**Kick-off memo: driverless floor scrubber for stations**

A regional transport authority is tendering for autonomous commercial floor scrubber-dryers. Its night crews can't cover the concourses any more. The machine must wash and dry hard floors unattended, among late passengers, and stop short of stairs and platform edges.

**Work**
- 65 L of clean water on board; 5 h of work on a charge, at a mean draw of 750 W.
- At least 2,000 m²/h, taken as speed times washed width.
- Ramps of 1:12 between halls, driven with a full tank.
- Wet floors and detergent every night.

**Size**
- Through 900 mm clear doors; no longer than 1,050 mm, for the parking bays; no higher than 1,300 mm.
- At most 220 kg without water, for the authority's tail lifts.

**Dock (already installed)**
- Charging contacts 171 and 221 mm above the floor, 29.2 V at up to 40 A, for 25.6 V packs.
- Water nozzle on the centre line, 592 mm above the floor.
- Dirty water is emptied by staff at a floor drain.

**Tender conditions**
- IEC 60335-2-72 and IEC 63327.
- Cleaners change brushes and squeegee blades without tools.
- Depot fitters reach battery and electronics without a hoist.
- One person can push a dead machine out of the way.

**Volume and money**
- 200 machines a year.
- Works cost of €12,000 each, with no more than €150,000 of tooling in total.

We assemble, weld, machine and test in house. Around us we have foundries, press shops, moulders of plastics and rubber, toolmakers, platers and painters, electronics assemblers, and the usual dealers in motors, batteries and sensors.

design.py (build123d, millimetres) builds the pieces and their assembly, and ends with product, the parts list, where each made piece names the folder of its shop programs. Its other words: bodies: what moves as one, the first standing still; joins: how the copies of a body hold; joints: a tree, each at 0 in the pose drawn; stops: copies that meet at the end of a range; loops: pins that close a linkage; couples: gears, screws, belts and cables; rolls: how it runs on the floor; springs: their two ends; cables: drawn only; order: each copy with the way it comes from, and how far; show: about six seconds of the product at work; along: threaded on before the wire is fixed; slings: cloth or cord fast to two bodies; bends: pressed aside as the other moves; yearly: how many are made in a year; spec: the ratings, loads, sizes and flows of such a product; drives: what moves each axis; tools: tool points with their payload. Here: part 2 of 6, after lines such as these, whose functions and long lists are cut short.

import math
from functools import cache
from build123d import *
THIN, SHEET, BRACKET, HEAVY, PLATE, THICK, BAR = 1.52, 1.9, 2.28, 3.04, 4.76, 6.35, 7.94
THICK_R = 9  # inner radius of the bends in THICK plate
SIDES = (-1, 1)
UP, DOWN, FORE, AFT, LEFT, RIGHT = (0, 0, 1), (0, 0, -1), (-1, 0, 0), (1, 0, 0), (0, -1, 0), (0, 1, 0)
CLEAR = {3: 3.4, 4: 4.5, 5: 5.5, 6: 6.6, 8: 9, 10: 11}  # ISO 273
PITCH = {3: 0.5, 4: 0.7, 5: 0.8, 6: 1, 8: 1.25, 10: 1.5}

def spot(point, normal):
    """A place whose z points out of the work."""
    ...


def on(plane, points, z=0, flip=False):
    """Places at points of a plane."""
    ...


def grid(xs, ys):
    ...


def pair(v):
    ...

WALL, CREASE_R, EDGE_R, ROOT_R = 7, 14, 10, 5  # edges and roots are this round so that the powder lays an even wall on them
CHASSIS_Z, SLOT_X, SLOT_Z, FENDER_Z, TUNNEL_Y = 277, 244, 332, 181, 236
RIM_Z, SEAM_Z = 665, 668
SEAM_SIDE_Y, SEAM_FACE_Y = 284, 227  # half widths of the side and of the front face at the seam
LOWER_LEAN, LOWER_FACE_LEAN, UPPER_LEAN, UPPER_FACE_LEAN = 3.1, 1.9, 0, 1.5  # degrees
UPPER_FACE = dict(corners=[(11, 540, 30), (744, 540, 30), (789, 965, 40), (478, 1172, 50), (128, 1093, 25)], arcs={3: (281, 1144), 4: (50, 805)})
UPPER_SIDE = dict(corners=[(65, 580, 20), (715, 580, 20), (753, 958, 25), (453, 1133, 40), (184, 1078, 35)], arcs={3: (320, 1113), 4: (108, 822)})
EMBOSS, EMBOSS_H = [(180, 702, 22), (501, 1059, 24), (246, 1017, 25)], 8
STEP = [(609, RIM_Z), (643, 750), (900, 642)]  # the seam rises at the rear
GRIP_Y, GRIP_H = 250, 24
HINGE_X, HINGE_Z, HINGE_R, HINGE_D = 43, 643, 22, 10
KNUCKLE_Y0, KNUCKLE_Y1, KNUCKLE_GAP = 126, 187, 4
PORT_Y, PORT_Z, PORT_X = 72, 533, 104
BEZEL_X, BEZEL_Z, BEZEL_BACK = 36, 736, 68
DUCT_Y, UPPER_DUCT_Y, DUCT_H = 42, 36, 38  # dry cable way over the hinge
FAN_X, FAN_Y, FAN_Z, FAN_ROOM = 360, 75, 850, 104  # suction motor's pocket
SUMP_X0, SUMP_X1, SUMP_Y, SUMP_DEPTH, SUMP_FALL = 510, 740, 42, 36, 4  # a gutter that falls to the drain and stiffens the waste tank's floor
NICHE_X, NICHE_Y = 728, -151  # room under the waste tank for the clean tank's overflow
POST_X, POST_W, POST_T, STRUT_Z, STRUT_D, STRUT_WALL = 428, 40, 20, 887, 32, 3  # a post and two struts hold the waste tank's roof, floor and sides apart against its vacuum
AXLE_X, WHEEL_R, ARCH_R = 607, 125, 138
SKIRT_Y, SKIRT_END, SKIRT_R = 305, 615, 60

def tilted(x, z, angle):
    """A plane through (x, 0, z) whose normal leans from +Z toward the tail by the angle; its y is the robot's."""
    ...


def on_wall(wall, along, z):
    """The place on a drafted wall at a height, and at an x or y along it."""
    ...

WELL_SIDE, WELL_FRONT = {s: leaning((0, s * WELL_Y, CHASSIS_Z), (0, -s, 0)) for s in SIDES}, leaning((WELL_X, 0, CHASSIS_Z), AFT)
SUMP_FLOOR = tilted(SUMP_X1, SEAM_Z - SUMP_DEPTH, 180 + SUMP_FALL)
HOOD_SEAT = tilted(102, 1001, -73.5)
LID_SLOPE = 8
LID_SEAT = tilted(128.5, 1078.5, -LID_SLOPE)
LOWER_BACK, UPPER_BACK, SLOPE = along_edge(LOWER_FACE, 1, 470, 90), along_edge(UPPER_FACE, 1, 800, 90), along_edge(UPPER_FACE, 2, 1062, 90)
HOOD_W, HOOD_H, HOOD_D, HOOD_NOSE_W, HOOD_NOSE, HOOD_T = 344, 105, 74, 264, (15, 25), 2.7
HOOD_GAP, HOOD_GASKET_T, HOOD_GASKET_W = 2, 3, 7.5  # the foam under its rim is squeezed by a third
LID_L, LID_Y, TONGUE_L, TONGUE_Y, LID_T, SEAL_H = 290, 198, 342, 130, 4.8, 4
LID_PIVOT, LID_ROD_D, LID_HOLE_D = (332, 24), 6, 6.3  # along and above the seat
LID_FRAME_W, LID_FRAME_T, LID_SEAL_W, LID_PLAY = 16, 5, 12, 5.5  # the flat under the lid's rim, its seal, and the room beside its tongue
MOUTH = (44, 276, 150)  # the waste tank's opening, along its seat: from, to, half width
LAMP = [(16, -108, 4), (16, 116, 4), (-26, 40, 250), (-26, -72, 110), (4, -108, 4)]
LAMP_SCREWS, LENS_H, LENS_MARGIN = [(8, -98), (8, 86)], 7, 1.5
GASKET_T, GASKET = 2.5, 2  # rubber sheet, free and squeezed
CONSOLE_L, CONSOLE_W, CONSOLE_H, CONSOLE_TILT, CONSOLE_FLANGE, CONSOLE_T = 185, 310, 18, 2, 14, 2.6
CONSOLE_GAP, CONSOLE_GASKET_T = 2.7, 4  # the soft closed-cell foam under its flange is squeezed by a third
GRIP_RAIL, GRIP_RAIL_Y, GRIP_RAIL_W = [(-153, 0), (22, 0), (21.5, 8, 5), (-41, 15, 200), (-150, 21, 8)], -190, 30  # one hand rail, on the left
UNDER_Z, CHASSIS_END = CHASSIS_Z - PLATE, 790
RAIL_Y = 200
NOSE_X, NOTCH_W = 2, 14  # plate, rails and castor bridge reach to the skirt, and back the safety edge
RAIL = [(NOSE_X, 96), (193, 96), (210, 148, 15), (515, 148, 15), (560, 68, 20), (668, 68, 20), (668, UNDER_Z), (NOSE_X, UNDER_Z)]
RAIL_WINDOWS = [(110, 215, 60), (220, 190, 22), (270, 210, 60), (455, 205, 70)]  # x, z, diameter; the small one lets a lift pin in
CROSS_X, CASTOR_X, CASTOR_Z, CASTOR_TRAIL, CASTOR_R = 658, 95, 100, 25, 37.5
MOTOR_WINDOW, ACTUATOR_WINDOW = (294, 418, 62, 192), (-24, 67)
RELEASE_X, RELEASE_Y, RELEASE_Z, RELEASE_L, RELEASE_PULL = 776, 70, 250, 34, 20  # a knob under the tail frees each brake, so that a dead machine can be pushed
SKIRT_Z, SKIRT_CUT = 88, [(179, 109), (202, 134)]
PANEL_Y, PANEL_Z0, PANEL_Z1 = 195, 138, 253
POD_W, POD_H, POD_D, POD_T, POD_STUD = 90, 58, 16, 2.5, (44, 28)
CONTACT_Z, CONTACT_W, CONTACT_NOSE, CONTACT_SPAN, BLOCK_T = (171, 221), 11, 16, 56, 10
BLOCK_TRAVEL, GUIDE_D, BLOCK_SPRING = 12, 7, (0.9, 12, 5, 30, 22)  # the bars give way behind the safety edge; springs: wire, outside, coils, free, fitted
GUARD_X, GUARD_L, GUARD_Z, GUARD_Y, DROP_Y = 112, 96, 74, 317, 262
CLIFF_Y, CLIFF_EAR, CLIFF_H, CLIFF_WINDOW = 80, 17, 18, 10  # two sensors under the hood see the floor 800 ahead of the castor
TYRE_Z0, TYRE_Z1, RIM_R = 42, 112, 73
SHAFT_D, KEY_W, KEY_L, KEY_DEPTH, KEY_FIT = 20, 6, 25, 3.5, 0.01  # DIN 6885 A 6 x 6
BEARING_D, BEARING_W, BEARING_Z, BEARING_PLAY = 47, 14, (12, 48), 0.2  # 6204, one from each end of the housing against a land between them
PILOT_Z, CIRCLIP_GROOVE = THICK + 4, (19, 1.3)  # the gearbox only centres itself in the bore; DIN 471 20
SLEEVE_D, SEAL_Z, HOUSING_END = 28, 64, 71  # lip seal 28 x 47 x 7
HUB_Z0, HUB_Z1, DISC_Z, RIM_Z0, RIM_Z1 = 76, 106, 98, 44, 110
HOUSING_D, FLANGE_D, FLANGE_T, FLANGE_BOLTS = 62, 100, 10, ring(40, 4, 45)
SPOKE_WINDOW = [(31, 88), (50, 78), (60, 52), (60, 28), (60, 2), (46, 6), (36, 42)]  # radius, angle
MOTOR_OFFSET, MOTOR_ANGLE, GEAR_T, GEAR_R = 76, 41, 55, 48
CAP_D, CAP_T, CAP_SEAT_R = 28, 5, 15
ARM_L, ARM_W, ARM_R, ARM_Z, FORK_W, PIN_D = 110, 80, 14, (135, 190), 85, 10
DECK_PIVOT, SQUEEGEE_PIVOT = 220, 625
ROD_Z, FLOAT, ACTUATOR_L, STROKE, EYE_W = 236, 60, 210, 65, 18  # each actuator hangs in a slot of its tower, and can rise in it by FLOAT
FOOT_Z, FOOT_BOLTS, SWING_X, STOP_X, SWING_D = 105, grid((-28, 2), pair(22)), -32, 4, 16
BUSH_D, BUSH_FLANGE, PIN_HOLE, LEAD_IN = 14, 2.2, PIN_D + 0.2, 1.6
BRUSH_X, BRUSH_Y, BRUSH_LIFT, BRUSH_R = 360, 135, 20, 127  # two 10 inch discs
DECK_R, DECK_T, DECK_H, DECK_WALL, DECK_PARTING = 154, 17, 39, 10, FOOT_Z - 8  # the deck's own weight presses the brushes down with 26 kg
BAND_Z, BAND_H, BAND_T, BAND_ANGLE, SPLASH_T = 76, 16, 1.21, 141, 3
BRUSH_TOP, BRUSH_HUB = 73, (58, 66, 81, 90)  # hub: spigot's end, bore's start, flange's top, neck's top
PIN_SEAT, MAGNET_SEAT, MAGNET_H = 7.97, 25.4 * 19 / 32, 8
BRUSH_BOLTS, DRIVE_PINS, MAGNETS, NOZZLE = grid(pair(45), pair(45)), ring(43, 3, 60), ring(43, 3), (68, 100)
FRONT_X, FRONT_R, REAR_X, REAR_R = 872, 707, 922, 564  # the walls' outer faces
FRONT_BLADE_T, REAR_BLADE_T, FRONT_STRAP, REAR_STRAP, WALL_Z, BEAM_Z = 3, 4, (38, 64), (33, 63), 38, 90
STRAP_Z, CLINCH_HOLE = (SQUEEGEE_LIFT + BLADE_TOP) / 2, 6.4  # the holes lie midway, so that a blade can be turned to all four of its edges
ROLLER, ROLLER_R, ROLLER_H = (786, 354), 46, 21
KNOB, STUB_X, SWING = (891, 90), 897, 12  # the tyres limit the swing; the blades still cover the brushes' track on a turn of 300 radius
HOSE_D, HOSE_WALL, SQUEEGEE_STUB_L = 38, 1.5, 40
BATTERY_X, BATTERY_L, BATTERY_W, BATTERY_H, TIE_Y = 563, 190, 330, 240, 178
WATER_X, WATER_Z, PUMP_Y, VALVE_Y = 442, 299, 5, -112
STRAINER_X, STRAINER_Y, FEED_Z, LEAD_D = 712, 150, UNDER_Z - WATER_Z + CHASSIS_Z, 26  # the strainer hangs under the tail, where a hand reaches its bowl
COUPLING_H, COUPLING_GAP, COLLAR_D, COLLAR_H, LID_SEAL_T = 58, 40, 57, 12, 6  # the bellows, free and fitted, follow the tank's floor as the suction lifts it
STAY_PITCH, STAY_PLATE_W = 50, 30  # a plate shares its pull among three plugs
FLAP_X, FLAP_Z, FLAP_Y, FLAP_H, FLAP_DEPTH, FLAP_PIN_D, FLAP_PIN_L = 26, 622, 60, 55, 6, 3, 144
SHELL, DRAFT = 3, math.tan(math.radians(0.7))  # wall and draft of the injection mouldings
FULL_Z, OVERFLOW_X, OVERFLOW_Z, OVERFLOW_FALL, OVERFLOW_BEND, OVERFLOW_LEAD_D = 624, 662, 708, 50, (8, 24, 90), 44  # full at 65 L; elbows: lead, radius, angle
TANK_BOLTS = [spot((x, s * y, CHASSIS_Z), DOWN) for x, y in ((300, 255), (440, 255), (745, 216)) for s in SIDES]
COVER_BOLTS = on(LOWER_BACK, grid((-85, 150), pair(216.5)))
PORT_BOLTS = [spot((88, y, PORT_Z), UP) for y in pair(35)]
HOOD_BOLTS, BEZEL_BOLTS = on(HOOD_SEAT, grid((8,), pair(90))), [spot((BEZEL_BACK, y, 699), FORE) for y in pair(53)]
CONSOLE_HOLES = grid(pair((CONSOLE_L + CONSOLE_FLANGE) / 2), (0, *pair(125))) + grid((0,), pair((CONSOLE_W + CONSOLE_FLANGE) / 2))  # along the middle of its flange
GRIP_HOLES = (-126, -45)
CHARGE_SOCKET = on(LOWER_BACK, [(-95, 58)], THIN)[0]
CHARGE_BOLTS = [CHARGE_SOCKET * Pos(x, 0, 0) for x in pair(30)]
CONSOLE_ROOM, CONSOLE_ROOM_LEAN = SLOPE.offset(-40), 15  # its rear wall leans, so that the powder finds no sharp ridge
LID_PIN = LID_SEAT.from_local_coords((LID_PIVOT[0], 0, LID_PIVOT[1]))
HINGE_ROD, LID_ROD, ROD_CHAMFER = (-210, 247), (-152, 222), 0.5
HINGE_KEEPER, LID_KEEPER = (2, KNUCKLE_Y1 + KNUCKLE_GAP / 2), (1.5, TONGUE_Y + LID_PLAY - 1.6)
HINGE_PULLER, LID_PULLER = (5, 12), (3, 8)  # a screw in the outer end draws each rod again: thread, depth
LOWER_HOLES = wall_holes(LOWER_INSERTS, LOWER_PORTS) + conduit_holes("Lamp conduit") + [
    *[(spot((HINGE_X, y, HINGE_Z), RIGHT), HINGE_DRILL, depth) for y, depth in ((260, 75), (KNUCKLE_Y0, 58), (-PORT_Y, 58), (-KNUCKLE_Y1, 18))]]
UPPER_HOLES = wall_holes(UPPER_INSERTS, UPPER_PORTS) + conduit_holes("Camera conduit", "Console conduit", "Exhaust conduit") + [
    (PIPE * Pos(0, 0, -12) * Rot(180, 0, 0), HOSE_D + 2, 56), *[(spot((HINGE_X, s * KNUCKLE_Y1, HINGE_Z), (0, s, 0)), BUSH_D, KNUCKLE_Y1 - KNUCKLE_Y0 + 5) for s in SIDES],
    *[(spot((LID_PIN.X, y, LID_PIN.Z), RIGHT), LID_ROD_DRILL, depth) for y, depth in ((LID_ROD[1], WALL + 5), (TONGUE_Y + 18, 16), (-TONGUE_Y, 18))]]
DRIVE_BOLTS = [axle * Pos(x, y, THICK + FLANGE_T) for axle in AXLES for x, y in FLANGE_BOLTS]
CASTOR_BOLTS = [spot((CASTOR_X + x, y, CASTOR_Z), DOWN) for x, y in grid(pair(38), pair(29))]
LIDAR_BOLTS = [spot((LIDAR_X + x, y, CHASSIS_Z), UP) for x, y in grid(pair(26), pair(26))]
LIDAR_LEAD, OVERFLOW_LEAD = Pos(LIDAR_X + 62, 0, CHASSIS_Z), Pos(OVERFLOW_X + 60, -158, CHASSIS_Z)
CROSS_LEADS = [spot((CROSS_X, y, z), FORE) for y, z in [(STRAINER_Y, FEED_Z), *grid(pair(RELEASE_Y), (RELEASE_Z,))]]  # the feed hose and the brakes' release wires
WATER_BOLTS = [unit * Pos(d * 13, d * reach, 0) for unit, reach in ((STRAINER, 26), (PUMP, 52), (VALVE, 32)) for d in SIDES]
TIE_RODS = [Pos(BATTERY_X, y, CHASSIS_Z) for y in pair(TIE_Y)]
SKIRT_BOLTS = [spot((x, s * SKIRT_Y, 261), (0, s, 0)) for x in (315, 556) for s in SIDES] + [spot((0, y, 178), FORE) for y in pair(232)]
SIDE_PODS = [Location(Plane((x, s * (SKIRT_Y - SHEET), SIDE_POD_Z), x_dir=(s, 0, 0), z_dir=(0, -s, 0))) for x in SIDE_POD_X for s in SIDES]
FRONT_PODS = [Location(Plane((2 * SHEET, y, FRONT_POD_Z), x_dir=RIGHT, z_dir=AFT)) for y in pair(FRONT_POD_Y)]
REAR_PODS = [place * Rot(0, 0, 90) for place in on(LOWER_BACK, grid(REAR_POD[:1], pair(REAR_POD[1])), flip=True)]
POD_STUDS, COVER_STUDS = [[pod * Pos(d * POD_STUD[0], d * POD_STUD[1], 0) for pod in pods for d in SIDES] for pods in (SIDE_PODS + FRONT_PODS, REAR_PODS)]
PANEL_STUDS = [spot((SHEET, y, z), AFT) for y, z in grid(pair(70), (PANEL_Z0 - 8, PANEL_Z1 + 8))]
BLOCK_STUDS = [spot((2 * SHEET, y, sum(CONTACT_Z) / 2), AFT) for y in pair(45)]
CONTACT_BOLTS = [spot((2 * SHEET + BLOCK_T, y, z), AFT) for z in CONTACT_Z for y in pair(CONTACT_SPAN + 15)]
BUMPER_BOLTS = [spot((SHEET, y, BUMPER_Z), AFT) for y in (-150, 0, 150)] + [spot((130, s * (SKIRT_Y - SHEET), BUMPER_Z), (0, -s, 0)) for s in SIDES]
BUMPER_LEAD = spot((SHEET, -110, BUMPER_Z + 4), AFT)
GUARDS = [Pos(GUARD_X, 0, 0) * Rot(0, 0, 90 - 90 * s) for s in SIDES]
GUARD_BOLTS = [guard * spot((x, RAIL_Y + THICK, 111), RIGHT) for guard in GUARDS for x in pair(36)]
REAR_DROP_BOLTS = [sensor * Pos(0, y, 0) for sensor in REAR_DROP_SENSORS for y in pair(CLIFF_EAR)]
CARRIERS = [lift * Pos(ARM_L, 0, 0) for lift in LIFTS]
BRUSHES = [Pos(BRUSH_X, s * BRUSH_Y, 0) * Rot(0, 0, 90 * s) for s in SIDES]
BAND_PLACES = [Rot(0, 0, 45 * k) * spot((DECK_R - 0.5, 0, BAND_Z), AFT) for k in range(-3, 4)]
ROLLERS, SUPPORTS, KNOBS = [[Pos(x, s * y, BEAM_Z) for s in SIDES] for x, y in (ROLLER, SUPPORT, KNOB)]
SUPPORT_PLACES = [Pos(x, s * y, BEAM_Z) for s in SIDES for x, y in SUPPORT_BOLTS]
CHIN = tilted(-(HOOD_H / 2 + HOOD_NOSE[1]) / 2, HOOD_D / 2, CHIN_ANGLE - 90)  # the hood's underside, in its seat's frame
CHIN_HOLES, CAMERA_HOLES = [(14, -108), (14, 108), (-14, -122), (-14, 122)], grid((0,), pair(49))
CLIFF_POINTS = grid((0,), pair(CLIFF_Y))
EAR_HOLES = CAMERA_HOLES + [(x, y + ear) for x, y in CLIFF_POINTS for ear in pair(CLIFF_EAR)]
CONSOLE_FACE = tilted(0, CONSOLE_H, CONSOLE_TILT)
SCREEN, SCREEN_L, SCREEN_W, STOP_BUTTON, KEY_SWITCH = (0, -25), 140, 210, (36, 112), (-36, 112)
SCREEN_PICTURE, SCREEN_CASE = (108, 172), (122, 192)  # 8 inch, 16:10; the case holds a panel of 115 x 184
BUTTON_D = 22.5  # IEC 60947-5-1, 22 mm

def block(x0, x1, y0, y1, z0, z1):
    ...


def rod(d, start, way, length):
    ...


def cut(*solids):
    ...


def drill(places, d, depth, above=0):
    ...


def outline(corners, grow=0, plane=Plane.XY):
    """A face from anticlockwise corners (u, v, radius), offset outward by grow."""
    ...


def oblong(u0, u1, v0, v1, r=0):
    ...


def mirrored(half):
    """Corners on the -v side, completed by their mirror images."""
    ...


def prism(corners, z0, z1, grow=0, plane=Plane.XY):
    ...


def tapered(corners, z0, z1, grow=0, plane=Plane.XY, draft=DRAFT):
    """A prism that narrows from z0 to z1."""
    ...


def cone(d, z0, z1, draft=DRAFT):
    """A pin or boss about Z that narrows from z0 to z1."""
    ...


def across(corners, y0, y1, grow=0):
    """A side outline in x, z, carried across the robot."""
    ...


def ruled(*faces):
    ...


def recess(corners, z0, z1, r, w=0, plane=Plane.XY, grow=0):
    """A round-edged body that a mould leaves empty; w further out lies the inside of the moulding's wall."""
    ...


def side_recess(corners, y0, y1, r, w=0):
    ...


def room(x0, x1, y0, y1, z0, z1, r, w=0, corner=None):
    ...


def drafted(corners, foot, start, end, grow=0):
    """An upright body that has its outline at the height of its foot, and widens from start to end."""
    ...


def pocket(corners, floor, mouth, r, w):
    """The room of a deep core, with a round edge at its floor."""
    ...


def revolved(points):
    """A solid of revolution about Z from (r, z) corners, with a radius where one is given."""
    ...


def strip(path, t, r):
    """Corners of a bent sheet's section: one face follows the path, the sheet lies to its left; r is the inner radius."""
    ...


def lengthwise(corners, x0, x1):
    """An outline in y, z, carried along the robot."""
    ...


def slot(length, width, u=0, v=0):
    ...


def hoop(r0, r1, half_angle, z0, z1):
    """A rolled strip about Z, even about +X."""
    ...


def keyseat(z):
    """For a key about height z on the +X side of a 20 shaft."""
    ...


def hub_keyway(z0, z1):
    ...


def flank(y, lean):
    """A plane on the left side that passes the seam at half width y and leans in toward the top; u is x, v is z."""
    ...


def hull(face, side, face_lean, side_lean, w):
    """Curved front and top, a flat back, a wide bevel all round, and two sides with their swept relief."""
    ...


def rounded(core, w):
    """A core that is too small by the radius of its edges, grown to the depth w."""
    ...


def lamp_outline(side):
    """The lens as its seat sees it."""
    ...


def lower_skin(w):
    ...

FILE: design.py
def upper_core(w):
    front, back, low, gap = HINGE_X - HINGE_R, HINGE_X + HINGE_R, HINGE_Z - HINGE_R, SEAM_Z - RIM_Z
    underside = [(-100, 400), (950, 400), (950, SEAM_Z), (back, SEAM_Z, ROOT_R), (back, low, HINGE_R), (front, low, HINGE_R), (front, HINGE_Z + 2), (-100, HINGE_Z + 2)]
    (x0, z0), (x1, z1), (x2, z2) = STEP
    step = lambda rise: [(x0 - 38, z0 - 85, 6), (x2, z0 - 85, 6), (x2, z2 + rise, 6), (x1 - 2 + 0.34 * (rise - gap), z1 + 1 + 0.86 * rise, 12)]
    foot, _, tail, peak = step(gap)
    niche = [foot, (NICHE_X, foot[1], 6), (NICHE_X, peak[1] + (tail[1] - peak[1]) * (NICHE_X - peak[0]) / (tail[0] - peak[0]), 6), peak]
    plane = flank(SEAM_SIDE_Y - w, UPPER_LEAN)
    a, b = [CONSOLE_ROOM.from_local_coords((u, 0, 0)) for u in (-50, 98)]
    c, d = [LID_SEAT.from_local_coords((u, 0, 0)) for u in (-60, LID_L + 5)]
    emboss = ruled(outline(EMBOSS, 1 - 0.4 * w, plane.offset(-1)), outline(EMBOSS, -EMBOSS_H - 0.4 * w, plane.offset(EMBOSS_H)))
    sump = drafted(oblong(SUMP_X0, SUMP_X1, *pair(SUMP_Y), 20), SEAM_Z, SEAM_Z - 2 * SUMP_DEPTH, SEAM_Z + 2 * w + 1, -w).split(SUMP_FLOOR.offset(-w), Keep.BOTTOM)
    with BuildPart() as tank:
        add(hull(UPPER_FACE, UPPER_SIDE, UPPER_FACE_LEAN, UPPER_LEAN, w))
        add([emboss, emboss.mirror(Plane.XZ)])
        fillet([e for face in tank.faces().filter_by(Plane.XZ) for wire in face.inner_wires() for e in wire.edges()], w + ROOT_R)
        cut(across(underside, -400, 400, w))
        cut(room(-50, 150, -KNUCKLE_Y0, KNUCKLE_Y0, 400, SEAM_Z, ROOT_R, w))
        for s in SIDES:
            cut(room(-50, 150, s * KNUCKLE_Y1, s * 400, 400, SEAM_Z, ROOT_R, w))
            cut(side_recess(step(gap), s * (on_wall(WELL_SIDE[1], 0, SEAM_Z).position.Y - 4), s * 400, ROOT_R, w))
            cut(side_recess([(x + 4, z, r) for x, z, r in step(gap + GRIP_H)], s * GRIP_Y, s * 400, ROOT_R, w))
        cut(side_recess(niche, NICHE_Y, -GRIP_Y + 20, ROOT_R, w))
        cut(room(-50, BEZEL_BACK, -PORT_Y, PORT_Y, 500, BEZEL_Z, ROOT_R, w))
        cut(room(0, FAN_X, *pair(UPPER_DUCT_Y), 500, SEAM_Z + DUCT_H, 6, w))
        cut(pocket(oblong(FAN_X - FAN_ROOM, FAN_X + FAN_ROOM, FAN_Y - FAN_ROOM, FAN_Y + FAN_ROOM, 25), FAN_Z, 500, 8, w))
        cut(recess(oblong(*pair(HOOD_H / 2), *pair(HOOD_W / 2), 3), 0, 40, ROOT_R, w, HOOD_SEAT, ROOT_R))
        cut(side_recess([(c.X, c.Z, 6), (d.X, d.Z, 6), (d.X, 1250, 6), (c.X, 1250, 6)], *pair(LID_Y + ROOT_R), ROOT_R, w))
        cut(recess(oblong(0, 600, *pair(TONGUE_Y + LID_PLAY), 7), 0, 120, ROOT_R, w, LID_SEAT))
        cut(room(LID_PIN.X - 13, LID_PIN.X + 13, LID_ROD[1], 400, LID_PIN.Z - 10, 1250, ROOT_R, w))  # the lid's rod goes in here
        cut(side_recess([(a.X, a.Z, 10), (b.X, b.Z, 10), (b.X + (1250 - b.Z) * math.tan(math.radians(CONSOLE_ROOM_LEAN)), 1250, 10), (a.X, 1250, 10)], -40, 140, 6, w))  # room under the console
        add(sump)
        fillet(tank.edges().filter_by(lambda e: abs(e.center().Z - SEAM_Z - w) < 0.01 and SUMP_X0 < e.center().X < SUMP_X1 and abs(e.center().Y) < SUMP_Y), w + ROOT_R)
    return tank.part.solid()


@cache
def upper_skin(w):
    return rounded(upper_core, w)


def hood_skin(w):
    """In its seat's frame: x up the tank's front, z out of it."""
    lean_low, lean_top, lean_side = [math.hypot(1, run / HOOD_D) for run in (HOOD_H / 2 - HOOD_NOSE[1], HOOD_H / 2 + HOOD_NOSE[0], (HOOD_W - HOOD_NOSE_W) / 2)]

    def section(z):
        f = z / HOOD_D
        y = HOOD_W / 2 - f * (HOOD_W - HOOD_NOSE_W) / 2 - w * lean_side
        return outline(oblong(-HOOD_H / 2 + f * (HOOD_H / 2 - HOOD_NOSE[1]) + w * lean_low, HOOD_H / 2 - f * (HOOD_H / 2 + HOOD_NOSE[0]) - w * lean_top, -y, y), 0, Plane.XY.offset(z))

    solid = ruled(section(-6 - w), section(HOOD_D - w))
    return solid.fillet(5 - w, [e for e in solid.edges() if e.center().Z > 0])


LID_PLAN = mirrored([(0, -LID_Y, 22), (LID_L, -LID_Y, 10), (LID_L, -TONGUE_Y, 4), (TONGUE_L, -TONGUE_Y, 10)])
LID_CROWN, LID_DRAFT = [(-10, 11), (160, 42), (350, 40)], 3
LID_EDGE_R, LID_BLEND_R, LID_BANK = 7, 8, 40  # every outer edge; the feet of the dish and the grip, and the lean of their banks
LID_DISH = (29, mirrored([(40, -78, 14), (264, -136, 14)]))  # floor height and outline
LID_GRIP = (16, mirrored([(2, -36, 12), (56, -50, 12)]))


@cache
def lid_core():
    """Too small by the radius of the lid's edges. In the frame of its rim: x toward the hinge, z up."""
    w, lean = LID_EDGE_R, math.tan(math.radians(LID_DRAFT))
    with BuildPart() as lid:
        add(ruled(*[outline(LID_PLAN, -w - z * lean, Plane.XY.offset(z)) for z in (-7, 50)]))
        with BuildSketch(Plane.XZ):
            with BuildLine():
                crown = ThreePointArc(*[(u, n - w) for u, n in LID_CROWN])
                Polyline(crown @ 1, (LID_CROWN[2][0], -20), (LID_CROWN[0][0], -20), crown @ 0)
            make_face()
        extrude(amount=250, both=True, mode=Mode.INTERSECT)
        for floor, corners in (LID_DISH, LID_GRIP):
            hollow = prism(corners, floor - w, floor + 25, w / 2)
            hollow = hollow.draft([f for f in hollow.faces() if abs(f.normal_at().Z) < 0.1], Plane.XY.offset(floor - w), -LID_BANK)
            cut(hollow.fillet(LID_BLEND_R + w, hollow.faces().sort_by(Axis.Z)[0].edges()))
    return lid.part.solid()


def lid_skin(w):
    return lid_core().offset_3d(None, LID_EDGE_R - w)


CONSOLE_PLAN = oblong(*pair(CONSOLE_L / 2 + CONSOLE_FLANGE), *pair(CONSOLE_W / 2 + CONSOLE_FLANGE), 10)


def console_skin(w):
    """In the frame of the rear slope: x down the slope, z out of it."""
    plan = oblong(-CONSOLE_L / 2, CONSOLE_L / 2, -CONSOLE_W / 2, CONSOLE_W / 2, 24)
    with BuildPart() as console:
        add(ruled(*[outline(plan, -1.12 * w - z / 2, Plane.XY.offset(z)) for z in (-4 - w, 28)]))
        split(bisect_by=CONSOLE_FACE.offset(-w), keep=Keep.BOTTOM)
        fillet(console.faces().filter_by(CONSOLE_FACE)[0].edges(), 6 - w)
        add(prism(CONSOLE_PLAN, -10 - w, CONSOLE_T - w, w))
    return console.part.solid()


# ---- Made pieces: tanks and covers
def bored(d, depth, sink=0):
    """What a drill and its countersink take away."""
    mouth = [(d / 2, -sink), (d / 2 + sink, 0)] if sink else []
    return revolved([(0, -depth), (d / 2, 0.3 * d - depth), *mouth, (d / 2 + sink, 2), (0, 2)])


def tank_wall(skin, holes):
    with BuildPart() as tank:
        add(skin(0).cut(skin(WALL)))
        cut(*[bored(*sizes).moved(place) for place, *sizes in holes])
    return tank.part


def make_lower_tank():
    return tank_wall(lower_skin, LOWER_HOLES)


MOUTH_PLAN = oblong(*MOUTH[:2], *pair(MOUTH[2]), 12)


def make_upper_tank():
    with BuildPart() as tank:
        add(tank_wall(upper_skin, UPPER_HOLES))
        cut(prism(MOUTH_PLAN, -WALL - 2, 1, 0, LID_SEAT))
    return tank.part


POST_FOOT, STRUT_L = FAN_Z + WALL, SEAM_SIDE_Y - WALL - POST_T / 2
POST_H = LID_SEAT.offset(-WALL).intersect(Axis((POST_X, 0, 0), UP)).Z - POST_FOOT


def make_tank_post():  # stands on the fan's pocket and bears under the lid's seat
    with BuildPart() as bar:
        extrude(outline(oblong(*pair(POST_W / 2), *pair(POST_T / 2))), amount=POST_H + POST_W)
        split(bisect_by=tilted(0, POST_H, -LID_SLOPE), keep=Keep.BOTTOM)
    return bar.part


def make_tank_strut():  # from the post to a side
    return lathe(oblong(STRUT_D / 2 - STRUT_WALL, STRUT_D / 2, 0, STRUT_L))


def make_stay_plate():
    with BuildPart() as plate:
        extrude(outline(oblong(*pair(STAY_PITCH + 12), *pair(STAY_PLATE_W / 2), 6)), amount=-PLATE)
        drill(on(Plane.XY, grid((0, *pair(STAY_PITCH)), (0,))), CLEAR[6], PLATE)
    return plate.part


LID_HOLES = [spot((LID_PIVOT[0], s * TONGUE_Y, LID_PIVOT[1] - SEAL_H), (0, s, 0)) for s in SIDES]


def make_lid():
    with BuildPart() as lid:
        add(lid_skin(0))
        cut(lid_skin(LID_T))
        split(bisect_by=Plane.XY.offset(LID_FRAME_T + 0.1))  # the cement's line
        drill(LID_HOLES, LID_HOLE_D, 8)
    return lid.part


def lid_ring(inset, width, t):
    with BuildPart() as flat:
        extrude(outline(LID_PLAN, -inset), amount=t)
        extrude(outline(LID_PLAN, -inset - width), amount=t, mode=Mode.SUBTRACT)
    return flat.part


def make_lid_frame():  # cemented under the lid's trimmed edge, as the seal's seat
    return lid_ring(0, LID_FRAME_W, LID_FRAME_T)


def make_lid_seal():
    """Drawn at its free thickness: the seat squeezes it by a third."""
    return lid_ring((LID_FRAME_W - LID_SEAL_W) / 2, LID_SEAL_W, -LID_SEAL_T)


CHIN_WINDOW = slot(20, 72)


def make_hood():
    with BuildPart() as hood:
        add(hood_skin(0))
        cut(hood_skin(HOOD_T))
        split(bisect_by=Plane.XY.offset(HOOD_GAP))
        split(bisect_by=Plane.YZ.offset(HOOD_H / 2 - HOOD_T), keep=Keep.BOTTOM)  # its feather edge is trimmed off
        cut(prism(CHIN_WINDOW, -5, 1, 0, CHIN))
        drill(on(CHIN, CHIN_HOLES), CLEAR[4], 5)
        drill(on(CHIN, CLIFF_POINTS), CLIFF_WINDOW, 5)
    return hood.part


def make_hood_gasket():
    """Under the hood's top and sides; the lower edge stays open, and drains."""
    u, v = HOOD_H / 2, HOOD_W / 2
    with BuildPart() as gasket:
        extrude(outline(oblong(-u, u, -v, v, 3)), amount=HOOD_GASKET_T)
        extrude(outline(oblong(-2 * u, u - HOOD_GASKET_W, *pair(v - HOOD_GASKET_W - 1), 2)), amount=HOOD_GASKET_T, mode=Mode.SUBTRACT)
    return gasket.part


def make_camera_bracket():
    inside = CHIN.offset(-HOOD_T)
    tip, way = inside.from_local_coords((23, 0, 0)), inside.x_dir
    with BuildPart() as bracket:
        add(across(strip([(tip.X, tip.Z), (tip.X - way.X * tip.Z / way.Z, 0), (20, 0)], HEAVY, HEAVY), -130, 130))
        cut(prism(CHIN_WINDOW, -4, 1, 0, inside))
        drill(on(inside, CHIN_HOLES), 5.4, 4)
        drill(on(inside, EAR_HOLES), 4, 4)
        drill(on(inside, CLIFF_POINTS), CLIFF_WINDOW, 4)
        drill([Location(HOOD_SEAT).inverse() * place for place in HOOD_BOLTS], CLEAR[5], 1, 4)
    return bracket.part


SCREEN_WINDOW = oblong(*[middle + edge for middle, size in zip(SCREEN, SCREEN_CASE) for edge in pair(size / 2 + 1)], 6)


def make_console():
    with BuildPart() as console:
        add(console_skin(0))
        cut(console_skin(CONSOLE_T))
        split(bisect_by=Plane.XY)
        cut(prism(SCREEN_WINDOW, 6, 30))
        drill(on(CONSOLE_FACE, [STOP_BUTTON, KEY_SWITCH]), BUTTON_D, 5)
        drill(on(Plane.XY, CONSOLE_HOLES, CONSOLE_T), CLEAR[5], 4)
    return console.part


def make_console_gasket():
    with BuildPart() as gasket:
        extrude(outline(CONSOLE_PLAN), amount=CONSOLE_GASKET_T)
        extrude(outline(oblong(*pair(CONSOLE_L / 2), *pair(CONSOLE_W / 2), 24)), amount=CONSOLE_GASKET_T, mode=Mode.SUBTRACT)
        drill(on(Plane.XY, CONSOLE_HOLES), CLEAR[5], 0, CONSOLE_GASKET_T)
    return gasket.part


def wells(places, depth, d):
    """Screw wells that open at the given depth above their places: the bosses, and what is cored out of them."""
    bosses = [cone(d + 2 * SHELL, depth, 0).moved(place) for place in places]
    return bosses, [cone(d, depth, SHELL).moved(place) for place in places]


GRIP_PLACES = on(Plane.XY, grid(GRIP_HOLES, (0,)))


def grip_skin(w):
    below = [(x, z or -2 * SHELL, *r) for x, z, *r in GRIP_RAIL]
    solid = (across(below, -GRIP_RAIL_W, GRIP_RAIL_W, -w) & tapered(oblong(-200, 100, *pair(GRIP_RAIL_W / 2)), -w, 30, -w, draft=2 * DRAFT)).solid()
    return solid.fillet(4 - w, [e for e in solid.edges() if e.center().Z > 0.1 and abs((e @ 0).Y - (e @ 1).Y) < 5])


def grip_wells():
    return wells(GRIP_PLACES, 24, 13.2)


def make_grip():
    bosses, cores = grip_wells()
    with BuildPart() as grip:
        add(grip_skin(0))
        cut(grip_skin(SHELL).cut(*bosses), *cores)
        drill(GRIP_PLACES, CLEAR[6], 0, SHELL)
    return grip.part


BEZEL_PLAN, BEZEL_RIM = oblong(*pair(PORT_Y - 1.5), SEAM_Z + 1, BEZEL_Z - 1.5, 4), BEZEL_BACK - SHELL


def bezel_skin(w):
    return tapered(BEZEL_PLAN, BEZEL_RIM + w, BEZEL_X + w, -w, Plane.YZ)


def bezel_wells():
    return wells(BEZEL_BOLTS, BEZEL_BACK - BEZEL_X, 11)


def make_bezel():
    bosses, cores = bezel_wells()
    with BuildPart() as bezel:
        add(bezel_skin(0))
        cut(bezel_skin(SHELL))
        add(bosses)
        cut(*cores, lengthwise(slot(78, 26, 0, BEZEL_BOLTS[0].position.Z), BEZEL_X, BEZEL_X + SHELL))
        drill(BEZEL_BOLTS, CLEAR[5], 0, SHELL)
    return bezel.part


PORT_LEAN, PORT_BACK = 5.5, PORT_X - 6  # degrees; the frame's open end
PORT_FRONT = tilted(FLAP_X, FLAP_Z, PORT_LEAN - 90).offset(FLAP_DEPTH)
PORT_WINDOW = oblong(*pair(FLAP_Y), *[PORT_FRONT.from_local_coords((u, 0, 0)).Z for u in (-FLAP_H, 5.5)], 1)
PORT_TOP = prism(mirrored([(HINGE_X + 10, 9 - PORT_Y), (PORT_X, 8 - PORT_Y)]), RIM_Z - 2 * SHELL, RIM_Z + 1)  # open for the cables and the driver
PORT_PINS = [(spot((x, s * PORT_Y, z), (0, s, 0)), d) for x, z, d in ((HINGE_X, HINGE_Z, HINGE_D + 0.6), (FLAP_X, FLAP_Z, FLAP_PIN_D - 0.05)) for s in SIDES]


def port_skin(w):
    front = lambda z: PORT_FRONT.origin.X + (z - PORT_FRONT.origin.Z) * math.tan(math.radians(PORT_LEAN))
    back, run = PORT_BACK + 2 * SHELL, DRAFT * (PORT_BACK - FLAP_X)
    side = [(front(500), 500), (back, 500), (back, RIM_Z), (front(RIM_Z), RIM_Z - run, 25)]
    return (across(side, -2 * PORT_Y, 2 * PORT_Y, -w) & tapered(oblong(*pair(PORT_Y), PORT_Z, 700, ROOT_R), PORT_BACK + w, 0, -w, Plane.YZ)).solid()


def port_shell():
    with BuildPart() as shell:
        add(port_skin(0))
        cut(port_skin(SHELL), PORT_TOP, lengthwise(PORT_WINDOW, 0, FLAP_X))
    return shell.part


def make_port_frame():
    with BuildPart() as frame:
        add(port_shell())
        cut(*[rod(d, (0, 0, 0), DOWN, 2 * SHELL).moved(place) for place, d in PORT_PINS])
        drill(PORT_BOLTS, CLEAR[5], 0, 2 * SHELL)
    return frame.part


FLAP_HOLES, FLAP_HOLE_D, FLAP_LUG_R = [spot((0, s * FLAP_Y, -FLAP_DEPTH), (0, s, 0)) for s in SIDES], FLAP_PIN_D + 0.3, 4.2


def flap_blank():
    """In the port's face frame: x up, z out. A lip behind its lower edge shuts against the frame."""
    y, lug_r = FLAP_Y - 0.3, FLAP_LUG_R
    lug = [(-2 * lug_r, -SHELL), (-lug_r, -FLAP_DEPTH - lug_r, lug_r - 1), (lug_r - 0.2, -FLAP_DEPTH - lug_r, lug_r - 1), (lug_r, -SHELL)]
    with BuildPart() as flap:
        add(prism(oblong(0.7 - FLAP_H, lug_r, -y, y, 1), -SHELL, 0))
        add(block(-FLAP_H - 4, -FLAP_H + 3, *pair(y - 4), -SHELL - 2, -SHELL))
        add([across(lug, -y, y) & tapered(oblong(-20, 20, *sorted((s * y, s * (y - SHELL)))), -SHELL, -15, draft=2 * DRAFT) for s in SIDES])
    return flap.part


def make_port_flap():
    with BuildPart() as flap:
        add(flap_blank())
        drill(FLAP_HOLES, FLAP_HOLE_D, 2 * SHELL)
    return flap.part


LENS_T = 2.2


def lens_skin(side, w):
    solid = tapered(lamp_outline(side), -w, LENS_H - w, -w, draft=2 * DRAFT)
    return solid if w else solid.fillet(2, solid.faces().sort_by(Axis.Z)[-1].edges())


def lens_holes(side):
    return on(Plane.XY, [(u, -side * v) for u, v in LAMP_SCREWS])


def lens(side):
    with BuildPart() as part:
        add(lens_skin(side, 0))
        cut(lens_skin(side, LENS_T))
        add([cone(8, LENS_H - LENS_T, 0).moved(place) for place in lens_holes(side)])
        drill(lens_holes(side), CLEAR[4], 0, LENS_H)
    return part.part


def make_left_lens():
    return lens(-1)


def make_right_lens():
    return lens(1)


def make_lens_gasket():
    with BuildPart() as gasket:
        extrude(outline(LAMP, LENS_MARGIN), amount=GASKET_T)
        drill(on(Plane.XY, LAMP_SCREWS), CLEAR[4], 0, 3)
        drill([Pos(-6, -40, 0)], 18, 0, 3)
    return gasket.part


HOSE_NOTCH = (20, -194, -60)  # top, from, to


def make_rear_cover():
    """Notched at the foot for the suction hose, and at the top for the drain hose and the filler."""
    top, foot, y = -191, 181, 225
    notch = lambda edge, u, v0, v1: [(edge, v0, 3), (u, v0, 25), (u, v1, 25), (edge, v1, 3)]
    with BuildPart() as cover:
        extrude(outline([(top, -y, 8), (foot, -y, 8), *notch(foot, *HOSE_NOTCH), (foot, y, 8), (top, y, 8), *notch(top, -108, 190, 112), *notch(top, -52, 30, -30)]), amount=THIN)
        cut(*[prism(slot(7, 90, u, v), 0, THIN) for u, v in grid(range(0, 151, 15), (10, 125))])
        pod_windows([Location(LOWER_BACK).inverse() * pod for pod in REAR_PODS])
        drill([Location(LOWER_BACK).inverse() * p for p in COVER_STUDS], 4, THIN)
        cut(prism(oblong(-20, 20, -10, 10, 2), -THIN, 0).moved(Location(LOWER_BACK).inverse() * CHARGE_SOCKET))
        drill([Location(LOWER_BACK).inverse() * p for p in COVER_BOLTS], CLEAR[5], 0, 3)
        drill([Location(LOWER_BACK).inverse() * p for p in CHARGE_BOLTS], CLINCH_HOLE, 3)
    return cover.part


def make_hinge_rod():
    return plain_rod(HINGE_D, HINGE_ROD[1] - HINGE_ROD[0], (HINGE_KEEPER[0], HINGE_KEEPER[1] - HINGE_ROD[0]), puller=HINGE_PULLER)


def make_flap_pin():  # shut in by the walls of the tank's port
    return plain_rod(FLAP_PIN_D, FLAP_PIN_L)


def make_lid_rod():
    return plain_rod(LID_ROD_D, LID_ROD[1] - LID_ROD[0], (LID_KEEPER[0], LID_KEEPER[1] - LID_ROD[0]), puller=LID_PULLER)


def pilot(m, depth):
    """Diameter and depth of the drill under a blind thread."""
    return m - PITCH[m], depth + 3 * PITCH[m] + 0.3 * m


def plain_rod(d, length, *cross_holes, puller=None):
    with BuildPart() as bar:
        add(rod(d, (0, 0, 0), UP, length))
        chamfer(bar.edges().filter_by(GeomType.CIRCLE), ROD_CHAMFER)
        for hole, z in cross_holes:
            cut(rod(hole, (-d, 0, z), AFT, 2 * d))
        if puller:
            cut(bored(*pilot(*puller)).moved(Pos(0, 0, length)))
            drill([Pos(0, 0, length)], *puller)
    return bar.part

def lathe(half_section, *holes):
    """A turned piece from its half section in r, z."""
    with BuildPart() as piece:
        revolve(outline(half_section, plane=Plane.XZ), Axis.Z)
        if holes:
            cut(*holes)
    return piece.part


def sleeve(d, bore, z0, z1, c=0.4):
    r, b = d / 2, bore / 2
    return [(b, z0), (r - c, z0), (r, z0 + c), (r, z1 - c), (r - c, z1), (b, z1)]


def make_knuckle_bush():  # seals the hinge's way through the hollow knuckle
    return lathe(sleeve(BUSH_D, HINGE_D + 0.3, 0, KNUCKLE_Y1 - KNUCKLE_Y0))


# ---- Frame: welded S235
def make_chassis_plate():
    y, (x0, x1, y0, y1), (a0, a1) = SKIRT_Y - SHEET - 0.1, MOTOR_WINDOW, ACTUATOR_WINDOW
    with BuildPart() as plate:
        add(prism(mirrored([(NOSE_X, -y, SKIRT_R - NOSE_X), (SKIRT_END - 3, -y, 5), (SKIRT_END - 3, ROOT_R - TUNNEL_Y, 5), (CHASSIS_END, ROOT_R - TUNNEL_Y, 15)]), UNDER_Z, CHASSIS_Z))
        cut(*[prism(oblong(x0, x1, *sorted((s * y0, s * y1)), 10), UNDER_Z, CHASSIS_Z) for s in SIDES])
        cut(*[prism(oblong(*sorted((c.position.X + d * a0, c.position.X + d * a1)), *pair(FORK_W / 2), 6), UNDER_Z, CHASSIS_Z) for c, d in zip(CARRIERS, (1, -1))])
        cut(prism(slot(20, 46, WATER_X, VALVE_Y), UNDER_Z, CHASSIS_Z))
        cut(prism(oblong(WATER_X - 13, WATER_X + 21, 88, STRAINER_Y + 4, 10), UNDER_Z, CHASSIS_Z))
        drill([LIDAR_LEAD], LEAD_D, PLATE)
        drill([OVERFLOW_LEAD], OVERFLOW_LEAD_D, PLATE)
        drill(TANK_BOLTS, CLEAR[8], 0, PLATE)
        drill(LIDAR_BOLTS + WATER_BOLTS + REAR_DROP_BOLTS, 4, PLATE)
        drill(TIE_RODS, CLEAR[8], PLATE)
    return plate.part


def make_rail():
    home = Pos(0, -RAIL_Y, 0)
    with BuildPart() as rail:
        add(across(RAIL, 0, THICK))
        cut(*[rod(d, (x, 0, z), RIGHT, THICK) for x, z, d in [*RAIL_WINDOWS, (AXLE_X, WHEEL_R, BEARING_D + 0.4)]])
        drill([home * p for p in DRIVE_BOLTS[4:]], CLEAR[8], 20)
        drill([home * p for p in GUARD_BOLTS[2:]], 6, THICK)
    return rail.part


def make_castor_bridge():
    back = DECK_PIVOT - 22 - THICK
    with BuildPart() as bridge:
        add(across(strip([(NOSE_X, CASTOR_Z), (back, CASTOR_Z), (back, UNDER_Z)], THICK, THICK_R), -RAIL_Y, RAIL_Y))
        cut(*[lengthwise(slot(100, 70, y, 215), back - THICK, back) for y in pair(122)])
        for place, depth in [(bolt, 7) for bolt in BUMPER_BOLTS[:3]] + [(BUMPER_LEAD, 28)]:  # room for the safety edge's screws and its lead
            cut(prism(slot(2 * depth + NOTCH_W, NOTCH_W, NOSE_X - NOTCH_W / 2, place.position.Y), CASTOR_Z, CASTOR_Z + THICK))
        drill(CASTOR_BOLTS, CLEAR[8], THICK)
    return bridge.part


def make_cross_plate():
    with BuildPart() as plate:
        add(lengthwise([(-RAIL_Y, 85), (-120, 85, 10), (-54, 150, 10), (-54, 238, 10), (54, 238, 10), (54, 150, 10), (120, 85, 10), (RAIL_Y, 85), (RAIL_Y, UNDER_Z), (-RAIL_Y, UNDER_Z)], CROSS_X, CROSS_X + PLATE))
        drill(CROSS_LEADS, LEAD_D, PLATE)
    return plate.part


def channel(web_x, tip_x, z0, z1):
    """An upright fork of the lifts: its web's inner face at web_x."""
    y, d = FORK_W / 2, math.copysign(1, web_x)
    return prism(strip([(tip_x, d * y), (web_x, d * y), (web_x, -d * y), (tip_x, -d * y)], THICK, THICK_R), z0, z1)


def pin_holes(heights, d=PIN_HOLE, x=0):
    cut(*[rod(d, (x, -FORK_W, z), RIGHT, 2 * FORK_W) for z in heights])


def make_arm_bracket():
    with BuildPart() as bracket:
        add(channel(-22, 16, ARM_Z[0] - ARM_R, UNDER_Z))
        pin_holes(ARM_Z)
    return bracket.part


def make_lift_tower():
    """The slot lets the actuator rise, so that deck or squeegee lie on the floor by their own weight and follow a ramp."""
    with BuildPart() as tower:
        add(channel(-26, 22, CHASSIS_Z - ROD_Z - ACTUATOR_L, FLOAT + 16))
        cut(across(slot(PIN_HOLE + 0.2, PIN_HOLE + 0.2 + FLOAT, 0, FLOAT / 2 + 0.1), -FORK_W, FORK_W))
    return tower.part


def tab(reach, hole=5, tip=9):
    with BuildPart() as piece:
        extrude(outline([(-tip, -15, 5), (reach, -15), (reach, 15), (-tip, 15, 5)]), amount=THICK)
        drill([Location()], hole, 0, THICK)
    return piece.part


def make_release_tab():
    return tab(UNDER_Z - RELEASE_Z, 10.5, 13)


def make_skirt_tab():
    return tab(UNDER_Z - SKIRT_BOLTS[0].position.Z)


def make_nose_tab():
    return tab(SKIRT_BOLTS[-1].position.Y - RAIL_Y - THICK)


def make_battery_tray():
    x = BATTERY_L / 2 + SHEET + 2
    with BuildPart() as tray:
        add(across(strip([(-x, 28), (-x, 0), (x, 0), (x, 28)], SHEET, 2), *pair(BATTERY_W / 2)))
    return tray.part


def make_battery_clamp():
    with BuildPart() as clamp:
        add(across(strip([(-24, 20), (-24, 0), (24, 0), (24, 20)], BRACKET, 2.3), *pair(TIE_Y + 11)))
        drill(on(Plane.XY, grid((0,), pair(TIE_Y))), CLEAR[8], 0, BRACKET)
    return clamp.part


# ---- Skirt
def pod_windows(pods):
    cut(*[prism(slot(POD_W, POD_H), -SHEET, 0).moved(pod) for pod in pods])


def make_skirt():
    (x0, z0), (x1, z1) = SKIRT_CUT
    with BuildPart() as skirt:
        add(prism(strip([(SKIRT_END, SKIRT_Y), (0, SKIRT_Y), (0, -SKIRT_Y), (SKIRT_END, -SKIRT_Y)], SHEET, SKIRT_R - SHEET), SKIRT_Z, CHASSIS_Z))
        cut(across([(x0, 0), (AXLE_X, 0), (AXLE_X, z1), (x1, z1, 6), (x0, z0, 6)], -400, 400), rod(2 * ARCH_R, (AXLE_X, -400, WHEEL_R), RIGHT, 800))
        cut(lengthwise(oblong(*pair(PANEL_Y), PANEL_Z0, PANEL_Z1, 2), 0, SHEET))
        pod_windows(SIDE_PODS)
        drill(SKIRT_BOLTS, CLEAR[5], SHEET)
        drill(POD_STUDS[:8] + PANEL_STUDS, 4, SHEET)
        drill(BUMPER_BOLTS, CLEAR[4], SHEET)
        drill([BUMPER_LEAD], 8, SHEET)
    return skirt.part


def make_front_panel():
    with BuildPart() as panel:
        add(lengthwise(oblong(*pair(PANEL_Y + 4), PANEL_Z0 - 16, PANEL_Z1 + 16, 4), SHEET, 2 * SHEET))
        pod_windows(FRONT_PODS)
        cut(*[lengthwise(oblong(*pair(CONTACT_SPAN - 2), z - CONTACT_W / 2 - 3, z + CONTACT_W / 2 + 3, 3), SHEET, 2 * SHEET) for z in CONTACT_Z])
        drill(POD_STUDS[8:] + BLOCK_STUDS, 4, SHEET)
        drill(PANEL_STUDS, CLEAR[4], 0, SHEET)
    return panel.part


def pod_hollow():
    return tapered(slot(POD_W, POD_H), 0, POD_D, draft=0.09)


def make_sensor_pod():
    """z runs inward from the skirt's inner face."""
    with BuildPart() as pod:
        extrude(outline(oblong(*pair(POD_STUD[0] + 7), *pair(POD_STUD[1] + 6), 7)), amount=POD_T)
        add(tapered(slot(POD_W, POD_H), 0, POD_D + POD_T, POD_T, draft=0.09))
        cut(pod_hollow())
        drill(on(Plane.XY, grid(pair(14), (0,)), POD_D), 18.2, 0, POD_T)
        drill([Pos(d * POD_STUD[0], d * POD_STUD[1], 0) for d in SIDES], CLEAR[4], 0, POD_T)
    return pod.part


def make_contact_block():
    x0, x1 = 2 * SHEET, 2 * SHEET + BLOCK_T
    with BuildPart() as piece:
        add(lengthwise(oblong(*pair(CONTACT_SPAN + 26), CONTACT_Z[0] - 18, CONTACT_Z[1] + 18, 6), x0, x1))
        cut(*[lengthwise(oblong(*pair(CONTACT_SPAN + 2), z - CONTACT_W / 2 - 0.5, z + CONTACT_W / 2 + 0.5, 1), x0, x1) for z in CONTACT_Z])
        drill(CONTACT_BOLTS, 5, BLOCK_T)
        drill(BLOCK_STUDS, GUIDE_D + 0.3, 0, BLOCK_T)
    return piece.part


GUIDE_L = BLOCK_T + BLOCK_SPRING[4] + 2


def make_block_guide():  # the block slides on it as far as the shoulder, and the spring sits under its head
    r, stop, spring_r = GUIDE_D / 2, BLOCK_T + BLOCK_TRAVEL, BLOCK_SPRING[1] / 2
    shoulder = spring_r - BLOCK_SPRING[0] - 0.3
    return lathe([(2.1, 0), (r - 0.4, 0), (r, 0.4), (r, stop), (shoulder, stop), (shoulder, GUIDE_L - 2), (spring_r + 1, GUIDE_L - 2), (spring_r + 1, GUIDE_L), (2.1, GUIDE_L)])


def make_block_spring():
    wire, d, _, _, fitted = BLOCK_SPRING
    return lathe(oblong(d / 2 - wire, d / 2, 0, fitted))


def make_contact_bar():
    """A stiff bow on the sprung block, which meets the dock's contact; z = 0 at its middle line."""
    x, end = 2 * SHEET + BLOCK_T, CONTACT_SPAN + 22
    with BuildPart() as bar:
        add(prism(strip([(x, end), (x, CONTACT_SPAN - 2), (-CONTACT_NOSE - 27, 0, 64), (x, 2 - CONTACT_SPAN), (x, -end)], THIN, 3.1), *pair(CONTACT_W / 2)))
        drill([spot((x, y, 0), AFT) for y in pair(CONTACT_SPAN + 15)], CLEAR[4], 0, THIN)
    return bar.part


def make_corner_guard():
    with BuildPart() as guard:
        add(lengthwise(strip([(RAIL_Y + THICK, 123), (RAIL_Y + THICK, GUARD_Z), (GUARD_Y, GUARD_Z), (GUARD_Y, GUARD_Z - 15)], PLATE, PLATE), *pair(GUARD_L / 2)))
        drill([GUARDS[1].inverse() * p for p in GUARD_BOLTS[2:]], CLEAR[6], 0, PLATE)
        drill([Pos(x, DROP_Y, GUARD_Z) for x in pair(26)], 4, 0, PLATE)
        cut(prism(slot(30, 12, 0, DROP_Y), GUARD_Z, GUARD_Z + PLATE))  # the drop sensor looks through it
    return guard.part


# ---- Drive
def make_bearing_housing():
    r, b, top = HOUSING_D / 2, (BEARING_D - 0.02) / 2, THICK + FLANGE_T  # the seats are N7
    land_r, land = 20.5, (BEARING_Z[0] + BEARING_W + BEARING_PLAY, BEARING_Z[1])
    return lathe([(b + 0.7, THICK), (FLANGE_D / 2 - 0.5, THICK), (FLANGE_D / 2, THICK + 0.5), (FLANGE_D / 2, top - 0.5), (FLANGE_D / 2 - 0.5, top), (r, top), (r, HOUSING_END - 1), (r - 1, HOUSING_END),
                  (b + 0.7, HOUSING_END), (b, HOUSING_END - 0.7), (b, land[1]), (land_r, land[1]), (land_r, land[0]), (b, land[0]), (b, THICK + 0.7)],
                 *[rod(CLEAR[8], (x, y, THICK), UP, FLANGE_T) for x, y in FLANGE_BOLTS])


AXLE_KEYS, AXLE_TAP = (-GEAR_T / 2, (HUB_Z0 + HUB_Z1) / 2 - 1), 20
AXLE_ENDS, AXLE_COLLAR = (3 - GEAR_T, HUB_Z1 - 0.5), (BEARING_Z[0] + BEARING_W, BEARING_Z[1])


def make_axle():
    r, (z0, z1), (c0, c1) = SHAFT_D / 2, AXLE_ENDS, AXLE_COLLAR
    root, near, far = CIRCLIP_GROOVE[0] / 2, BEARING_Z[0] - CIRCLIP_GROOVE[1], BEARING_Z[0]
    return lathe([(0, z0), (r - 1, z0), (r, z0 + 1), (r, near), (root, near), (root, far), (r, far), (r, c0), (13, c0), (13, c1), (r, c1), (r, z1 - 0.5), (r - 0.5, z1), (0, z1)],
                 rod(8, (0, 0, z1), DOWN, AXLE_TAP), *[keyseat(z) for z in AXLE_KEYS])


def make_seal_sleeve():
    return lathe(sleeve(SLEEVE_D, SHAFT_D + 0.05, BEARING_Z[1] + BEARING_W, HUB_Z0))


def make_end_cap():
    r = CAP_D / 2
    return lathe([(4.5, 0), (r - 0.3, 0), (r, 0.3), (r, CAP_T + 0.2), (r - 0.8, CAP_T + 1), (9, CAP_T + 1), (4.5, CAP_T - 3.5)])


def spoke_windows(z0, z1, draft=0.03):
    """Four swept windows, which open toward the wheel's inside."""
    points = [Vector(r * math.cos(math.radians(a)), r * math.sin(math.radians(a))) for r, a in SPOKE_WINDOW]
    face = Face(Wire([Edge.make_three_point_arc(*points[0:3]), Edge.make_three_point_arc(*points[2:5]), Edge.make_line(*points[4:6]), Edge.make_three_point_arc(points[5], points[6], points[0])]))
    face = face.fillet_2d(3, [face.vertices().sort_by_distance(points[k])[0] for k in (0, 2, 4, 5)])
    wires = [face.outer_wire().offset_2d((RIM_Z1 + 4 - z) * draft).translate((0, 0, z)) for z in (z0, z1)]
    return [Solid.make_loft(wires, ruled=True).rotate(Axis.Z, 90 * k) for k in range(4)]


RIM_INSIDE = [(22, HUB_Z0), (23, DISC_Z, 4), (RIM_R - 9.5, DISC_Z, 1.5), (RIM_R - 8, RIM_Z0)]


def make_rim():
    b = SHAFT_D / 2 + KEY_FIT
    return lathe([(b + 0.5, HUB_Z0), *RIM_INSIDE, (RIM_R - 1, RIM_Z0), (RIM_R, RIM_Z0 + 1), (RIM_R, RIM_Z1 - 1), (RIM_R - 1, RIM_Z1), (CAP_SEAT_R, RIM_Z1), (CAP_SEAT_R, HUB_Z1), (b, HUB_Z1), (b, HUB_Z0 + 0.5)],
                 hub_keyway(HUB_Z0, HUB_Z1), *spoke_windows(DISC_Z - 2, RIM_Z1 + 3))


# ---- Lifts
def make_lift_arm():
    y, top, web = ARM_W / 2, ARM_R + 8, 33
    with BuildPart() as arm:
        add(lengthwise(strip([(y, -ARM_R), (y, top), (-y, top), (-y, -ARM_R)], HEAVY, HEAVY), -ARM_R, ARM_L + ARM_R))
        add(across([(-ARM_R, -ARM_R, ARM_R), (ARM_L + ARM_R, -ARM_R, ARM_R), (ARM_L + ARM_R, ARM_R, ARM_R), (ARM_L - web, ARM_R), (ARM_L - web, 30), (web, 30), (web, ARM_R), (-ARM_R, ARM_R, ARM_R)], -50, 50), mode=Mode.INTERSECT)
        for x in (0, ARM_L):
            pin_holes([0], BUSH_D, x)
    return arm.part


def make_arm_bush():
    """Its flange is coned to lead the arm into its fork, and its bore to lead the pin."""
    r, b = BUSH_D / 2 + 0.04, PIN_D / 2 + 0.05
    return lathe([(b + 0.6, -6), (r - 0.4, -6), (r, -5.6), (r, 0), (11, 0), (11, BUSH_FLANGE - LEAD_IN), (11 - 2 * LEAD_IN, BUSH_FLANGE), (b + 1, BUSH_FLANGE), (b, BUSH_FLANGE - 1), (b, -5.4)])


PIN_GRIP, CLIP_GROOVE = FORK_W + 2 * THICK + 0.6, (8, 1.3)  # DIN 6799 8


def make_lift_pin():
    r, end, root, flank = PIN_D / 2 - 0.05, -PIN_GRIP - 4.5, CLIP_GROOVE[0] / 2, -PIN_GRIP - CLIP_GROOVE[1]
    return lathe([(0, end), (r - 1, end), (r, end + 1), (r, flank), (root, flank), (root, -PIN_GRIP), (r, -PIN_GRIP), (r, 0), (7.5, 0), (7.5, 2.5), (7, 3), (0, 3)])


def make_pin_spacer():
    """Pressed into the actuator's eye, and coned to lead it into its fork."""
    r, b, foot, end = BUSH_D / 2 + 0.04, PIN_HOLE / 2, 0.2 - EYE_W / 2, (FORK_W - EYE_W) / 2 - 0.3
    return lathe([(b + 0.4, foot), (r - 0.4, foot), (r, foot + 0.4), (r, 0), (9.5, 0), (9.5, end - 2 * LEAD_IN), (9.5 - 2 * LEAD_IN + 0.5, end), (b + 1, end), (b, end - 1), (b, foot + 0.4)])


def make_carrier():
    """Carries the brush deck on its foot, or the squeegee under it."""
    back = 24 + THICK
    with BuildPart() as carrier:
        add(channel(24, -17, ARM_Z[0] - ARM_R, ROD_Z + 12))
        add(across(strip([(-55, FOOT_Z), (back, FOOT_Z), (back, ARM_Z[0])], THICK, THICK_R), *pair(FORK_W / 2 - THICK_R - 0.5)))
        pin_holes((*ARM_Z, ROD_Z))
        drill(on(Plane.XY, FOOT_BOLTS + [(STOP_X, 0)], FOOT_Z), CLEAR[8], 0, THICK)
        drill([Pos(SWING_X, 0, FOOT_Z)], SWING_D, 0, THICK)
    return carrier.part


# ---- Brush deck: about its middle, at the robot's heights
def deck_casting(stock=0):
    """Two pans side by side; one pad for the motors and the carrier stands 2 proud."""
    top, parting, low, draft = FOOT_Z - 2, DECK_PARTING, FOOT_Z - DECK_H, 0.6
    pan = revolved([(0, low), (DECK_R - draft, low, 2), (DECK_R, parting), (DECK_R - 0.3, top, 4), (0, top)])
    hollow = revolved([(0, low - 1), (DECK_R - DECK_WALL - 0.5, low - 1), (DECK_R - DECK_WALL - 1.5, FOOT_Z - DECK_T, 4), (0, FOOT_Z - DECK_T)])
    pad = mirrored([(-68, -36, 6), (-57, -60, 6), (-57, -BRUSH_Y - 57, 8), (57, -BRUSH_Y - 57, 8)])
    with BuildPart() as deck:
        add([pan.moved(Pos(0, s * BRUSH_Y, 0)) for s in SIDES])
        cut(*[hollow.moved(Pos(0, s * BRUSH_Y, 0)) for s in SIDES])
        add(ruled(*[outline(pad, 0.7 * (3 - h), Plane.XY.offset(top - 1 + h)) for h in (0, 3 + stock)]))
    return deck.part


DECK_TAPS = [(x, s * BRUSH_Y + y) for s in SIDES for x, y in BRUSH_BOLTS] + [(DECK_PIVOT + ARM_L + x - BRUSH_X, y) for x, y in FOOT_BOLTS]
DECK_RIM_TAPS = [Pos(-BRUSH_X, 0, 0) * brush * place for brush in BRUSHES for place in BAND_PLACES]
PILOT_D = 60


def make_brush_deck():
    with BuildPart() as deck:
        add(deck_casting())
        drill(on(Plane.XY, grid((0,), pair(BRUSH_Y)), FOOT_Z), PILOT_D, DECK_T + 1)
        drill(on(Plane.XY, DECK_TAPS, FOOT_Z), 8, DECK_T + 1)
        drill(on(Plane.XY, grid(NOZZLE[:1], pair(NOZZLE[1])), FOOT_Z), 10, DECK_T + 1)
        drill(DECK_RIM_TAPS, 5, DECK_WALL + 3, 1)
    return deck.part


def rolled(r0, t, half_angle, z0, z1, places, d):
    with BuildPart() as piece:
        add(hoop(r0, r0 + t, half_angle, z0, z1))
        drill(places, d, 10, 10)
    return piece.part


def make_splash_skirt():
    return rolled(DECK_R - 0.5, SPLASH_T, BAND_ANGLE, BRUSH_LIFT + 1, BAND_Z + BAND_H / 2, BAND_PLACES, CLEAR[5])


def make_skirt_band():
    return rolled(DECK_R - 0.5 + SPLASH_T, BAND_T, BAND_ANGLE, BAND_Z - BAND_H / 2, BAND_Z + BAND_H / 2, BAND_PLACES, CLEAR[5])


def make_brush_hub():
    (z0, z1, z2, z3), b = BRUSH_HUB, SHAFT_D / 2 + KEY_FIT
    return lathe([(16, z0), (28, z0), (30, z0 + 2), (30, BRUSH_TOP), (54.5, BRUSH_TOP), (55, BRUSH_TOP + 0.5), (55, z2 - 0.5), (54.5, z2), (22, z2), (22, z3 - 0.5), (21.5, z3), (b + 0.5, z3), (b, z3 - 0.5), (b, z1), (16, z1)],
                 hub_keyway(z1, z3), *[rod(PIN_SEAT, (x, y, BRUSH_TOP), UP, z2 - BRUSH_TOP) for x, y in DRIVE_PINS], *[rod(MAGNET_SEAT, (x, y, BRUSH_TOP), UP, MAGNET_H) for x, y in MAGNETS])


# ---- Squeegee
def arc_angle(y, r):
    return math.degrees(math.asin(y / r))


def make_squeegee_beam():
    with BuildPart() as beam:
        with BuildSketch(Plane.XY.offset(BEAM_Z - BAR)) as plan:
            with Locations((REAR_X - REAR_R, 0)):
                Circle(REAR_R + 13)
            with Locations((FRONT_X - FRONT_R, 0)):
                Circle(FRONT_R - 8, mode=Mode.SUBTRACT)
            add(outline(oblong(700, 1000, *pair(ROLLER[1] + 22))), mode=Mode.INTERSECT)
            fillet(plan.vertices().filter_by(lambda v: abs(v.Y) > 300), 8)
        extrude(amount=BAR)
        drill([Pos(STUB_X, 0, BEAM_Z)], HOSE_D - 2 * HOSE_WALL, BAR)
        drill(ROLLERS, CLEAR[8], BAR)
        drill(KNOBS, 8, BAR)
        drill(SUPPORT_PLACES, 6, BAR)
    return beam.part
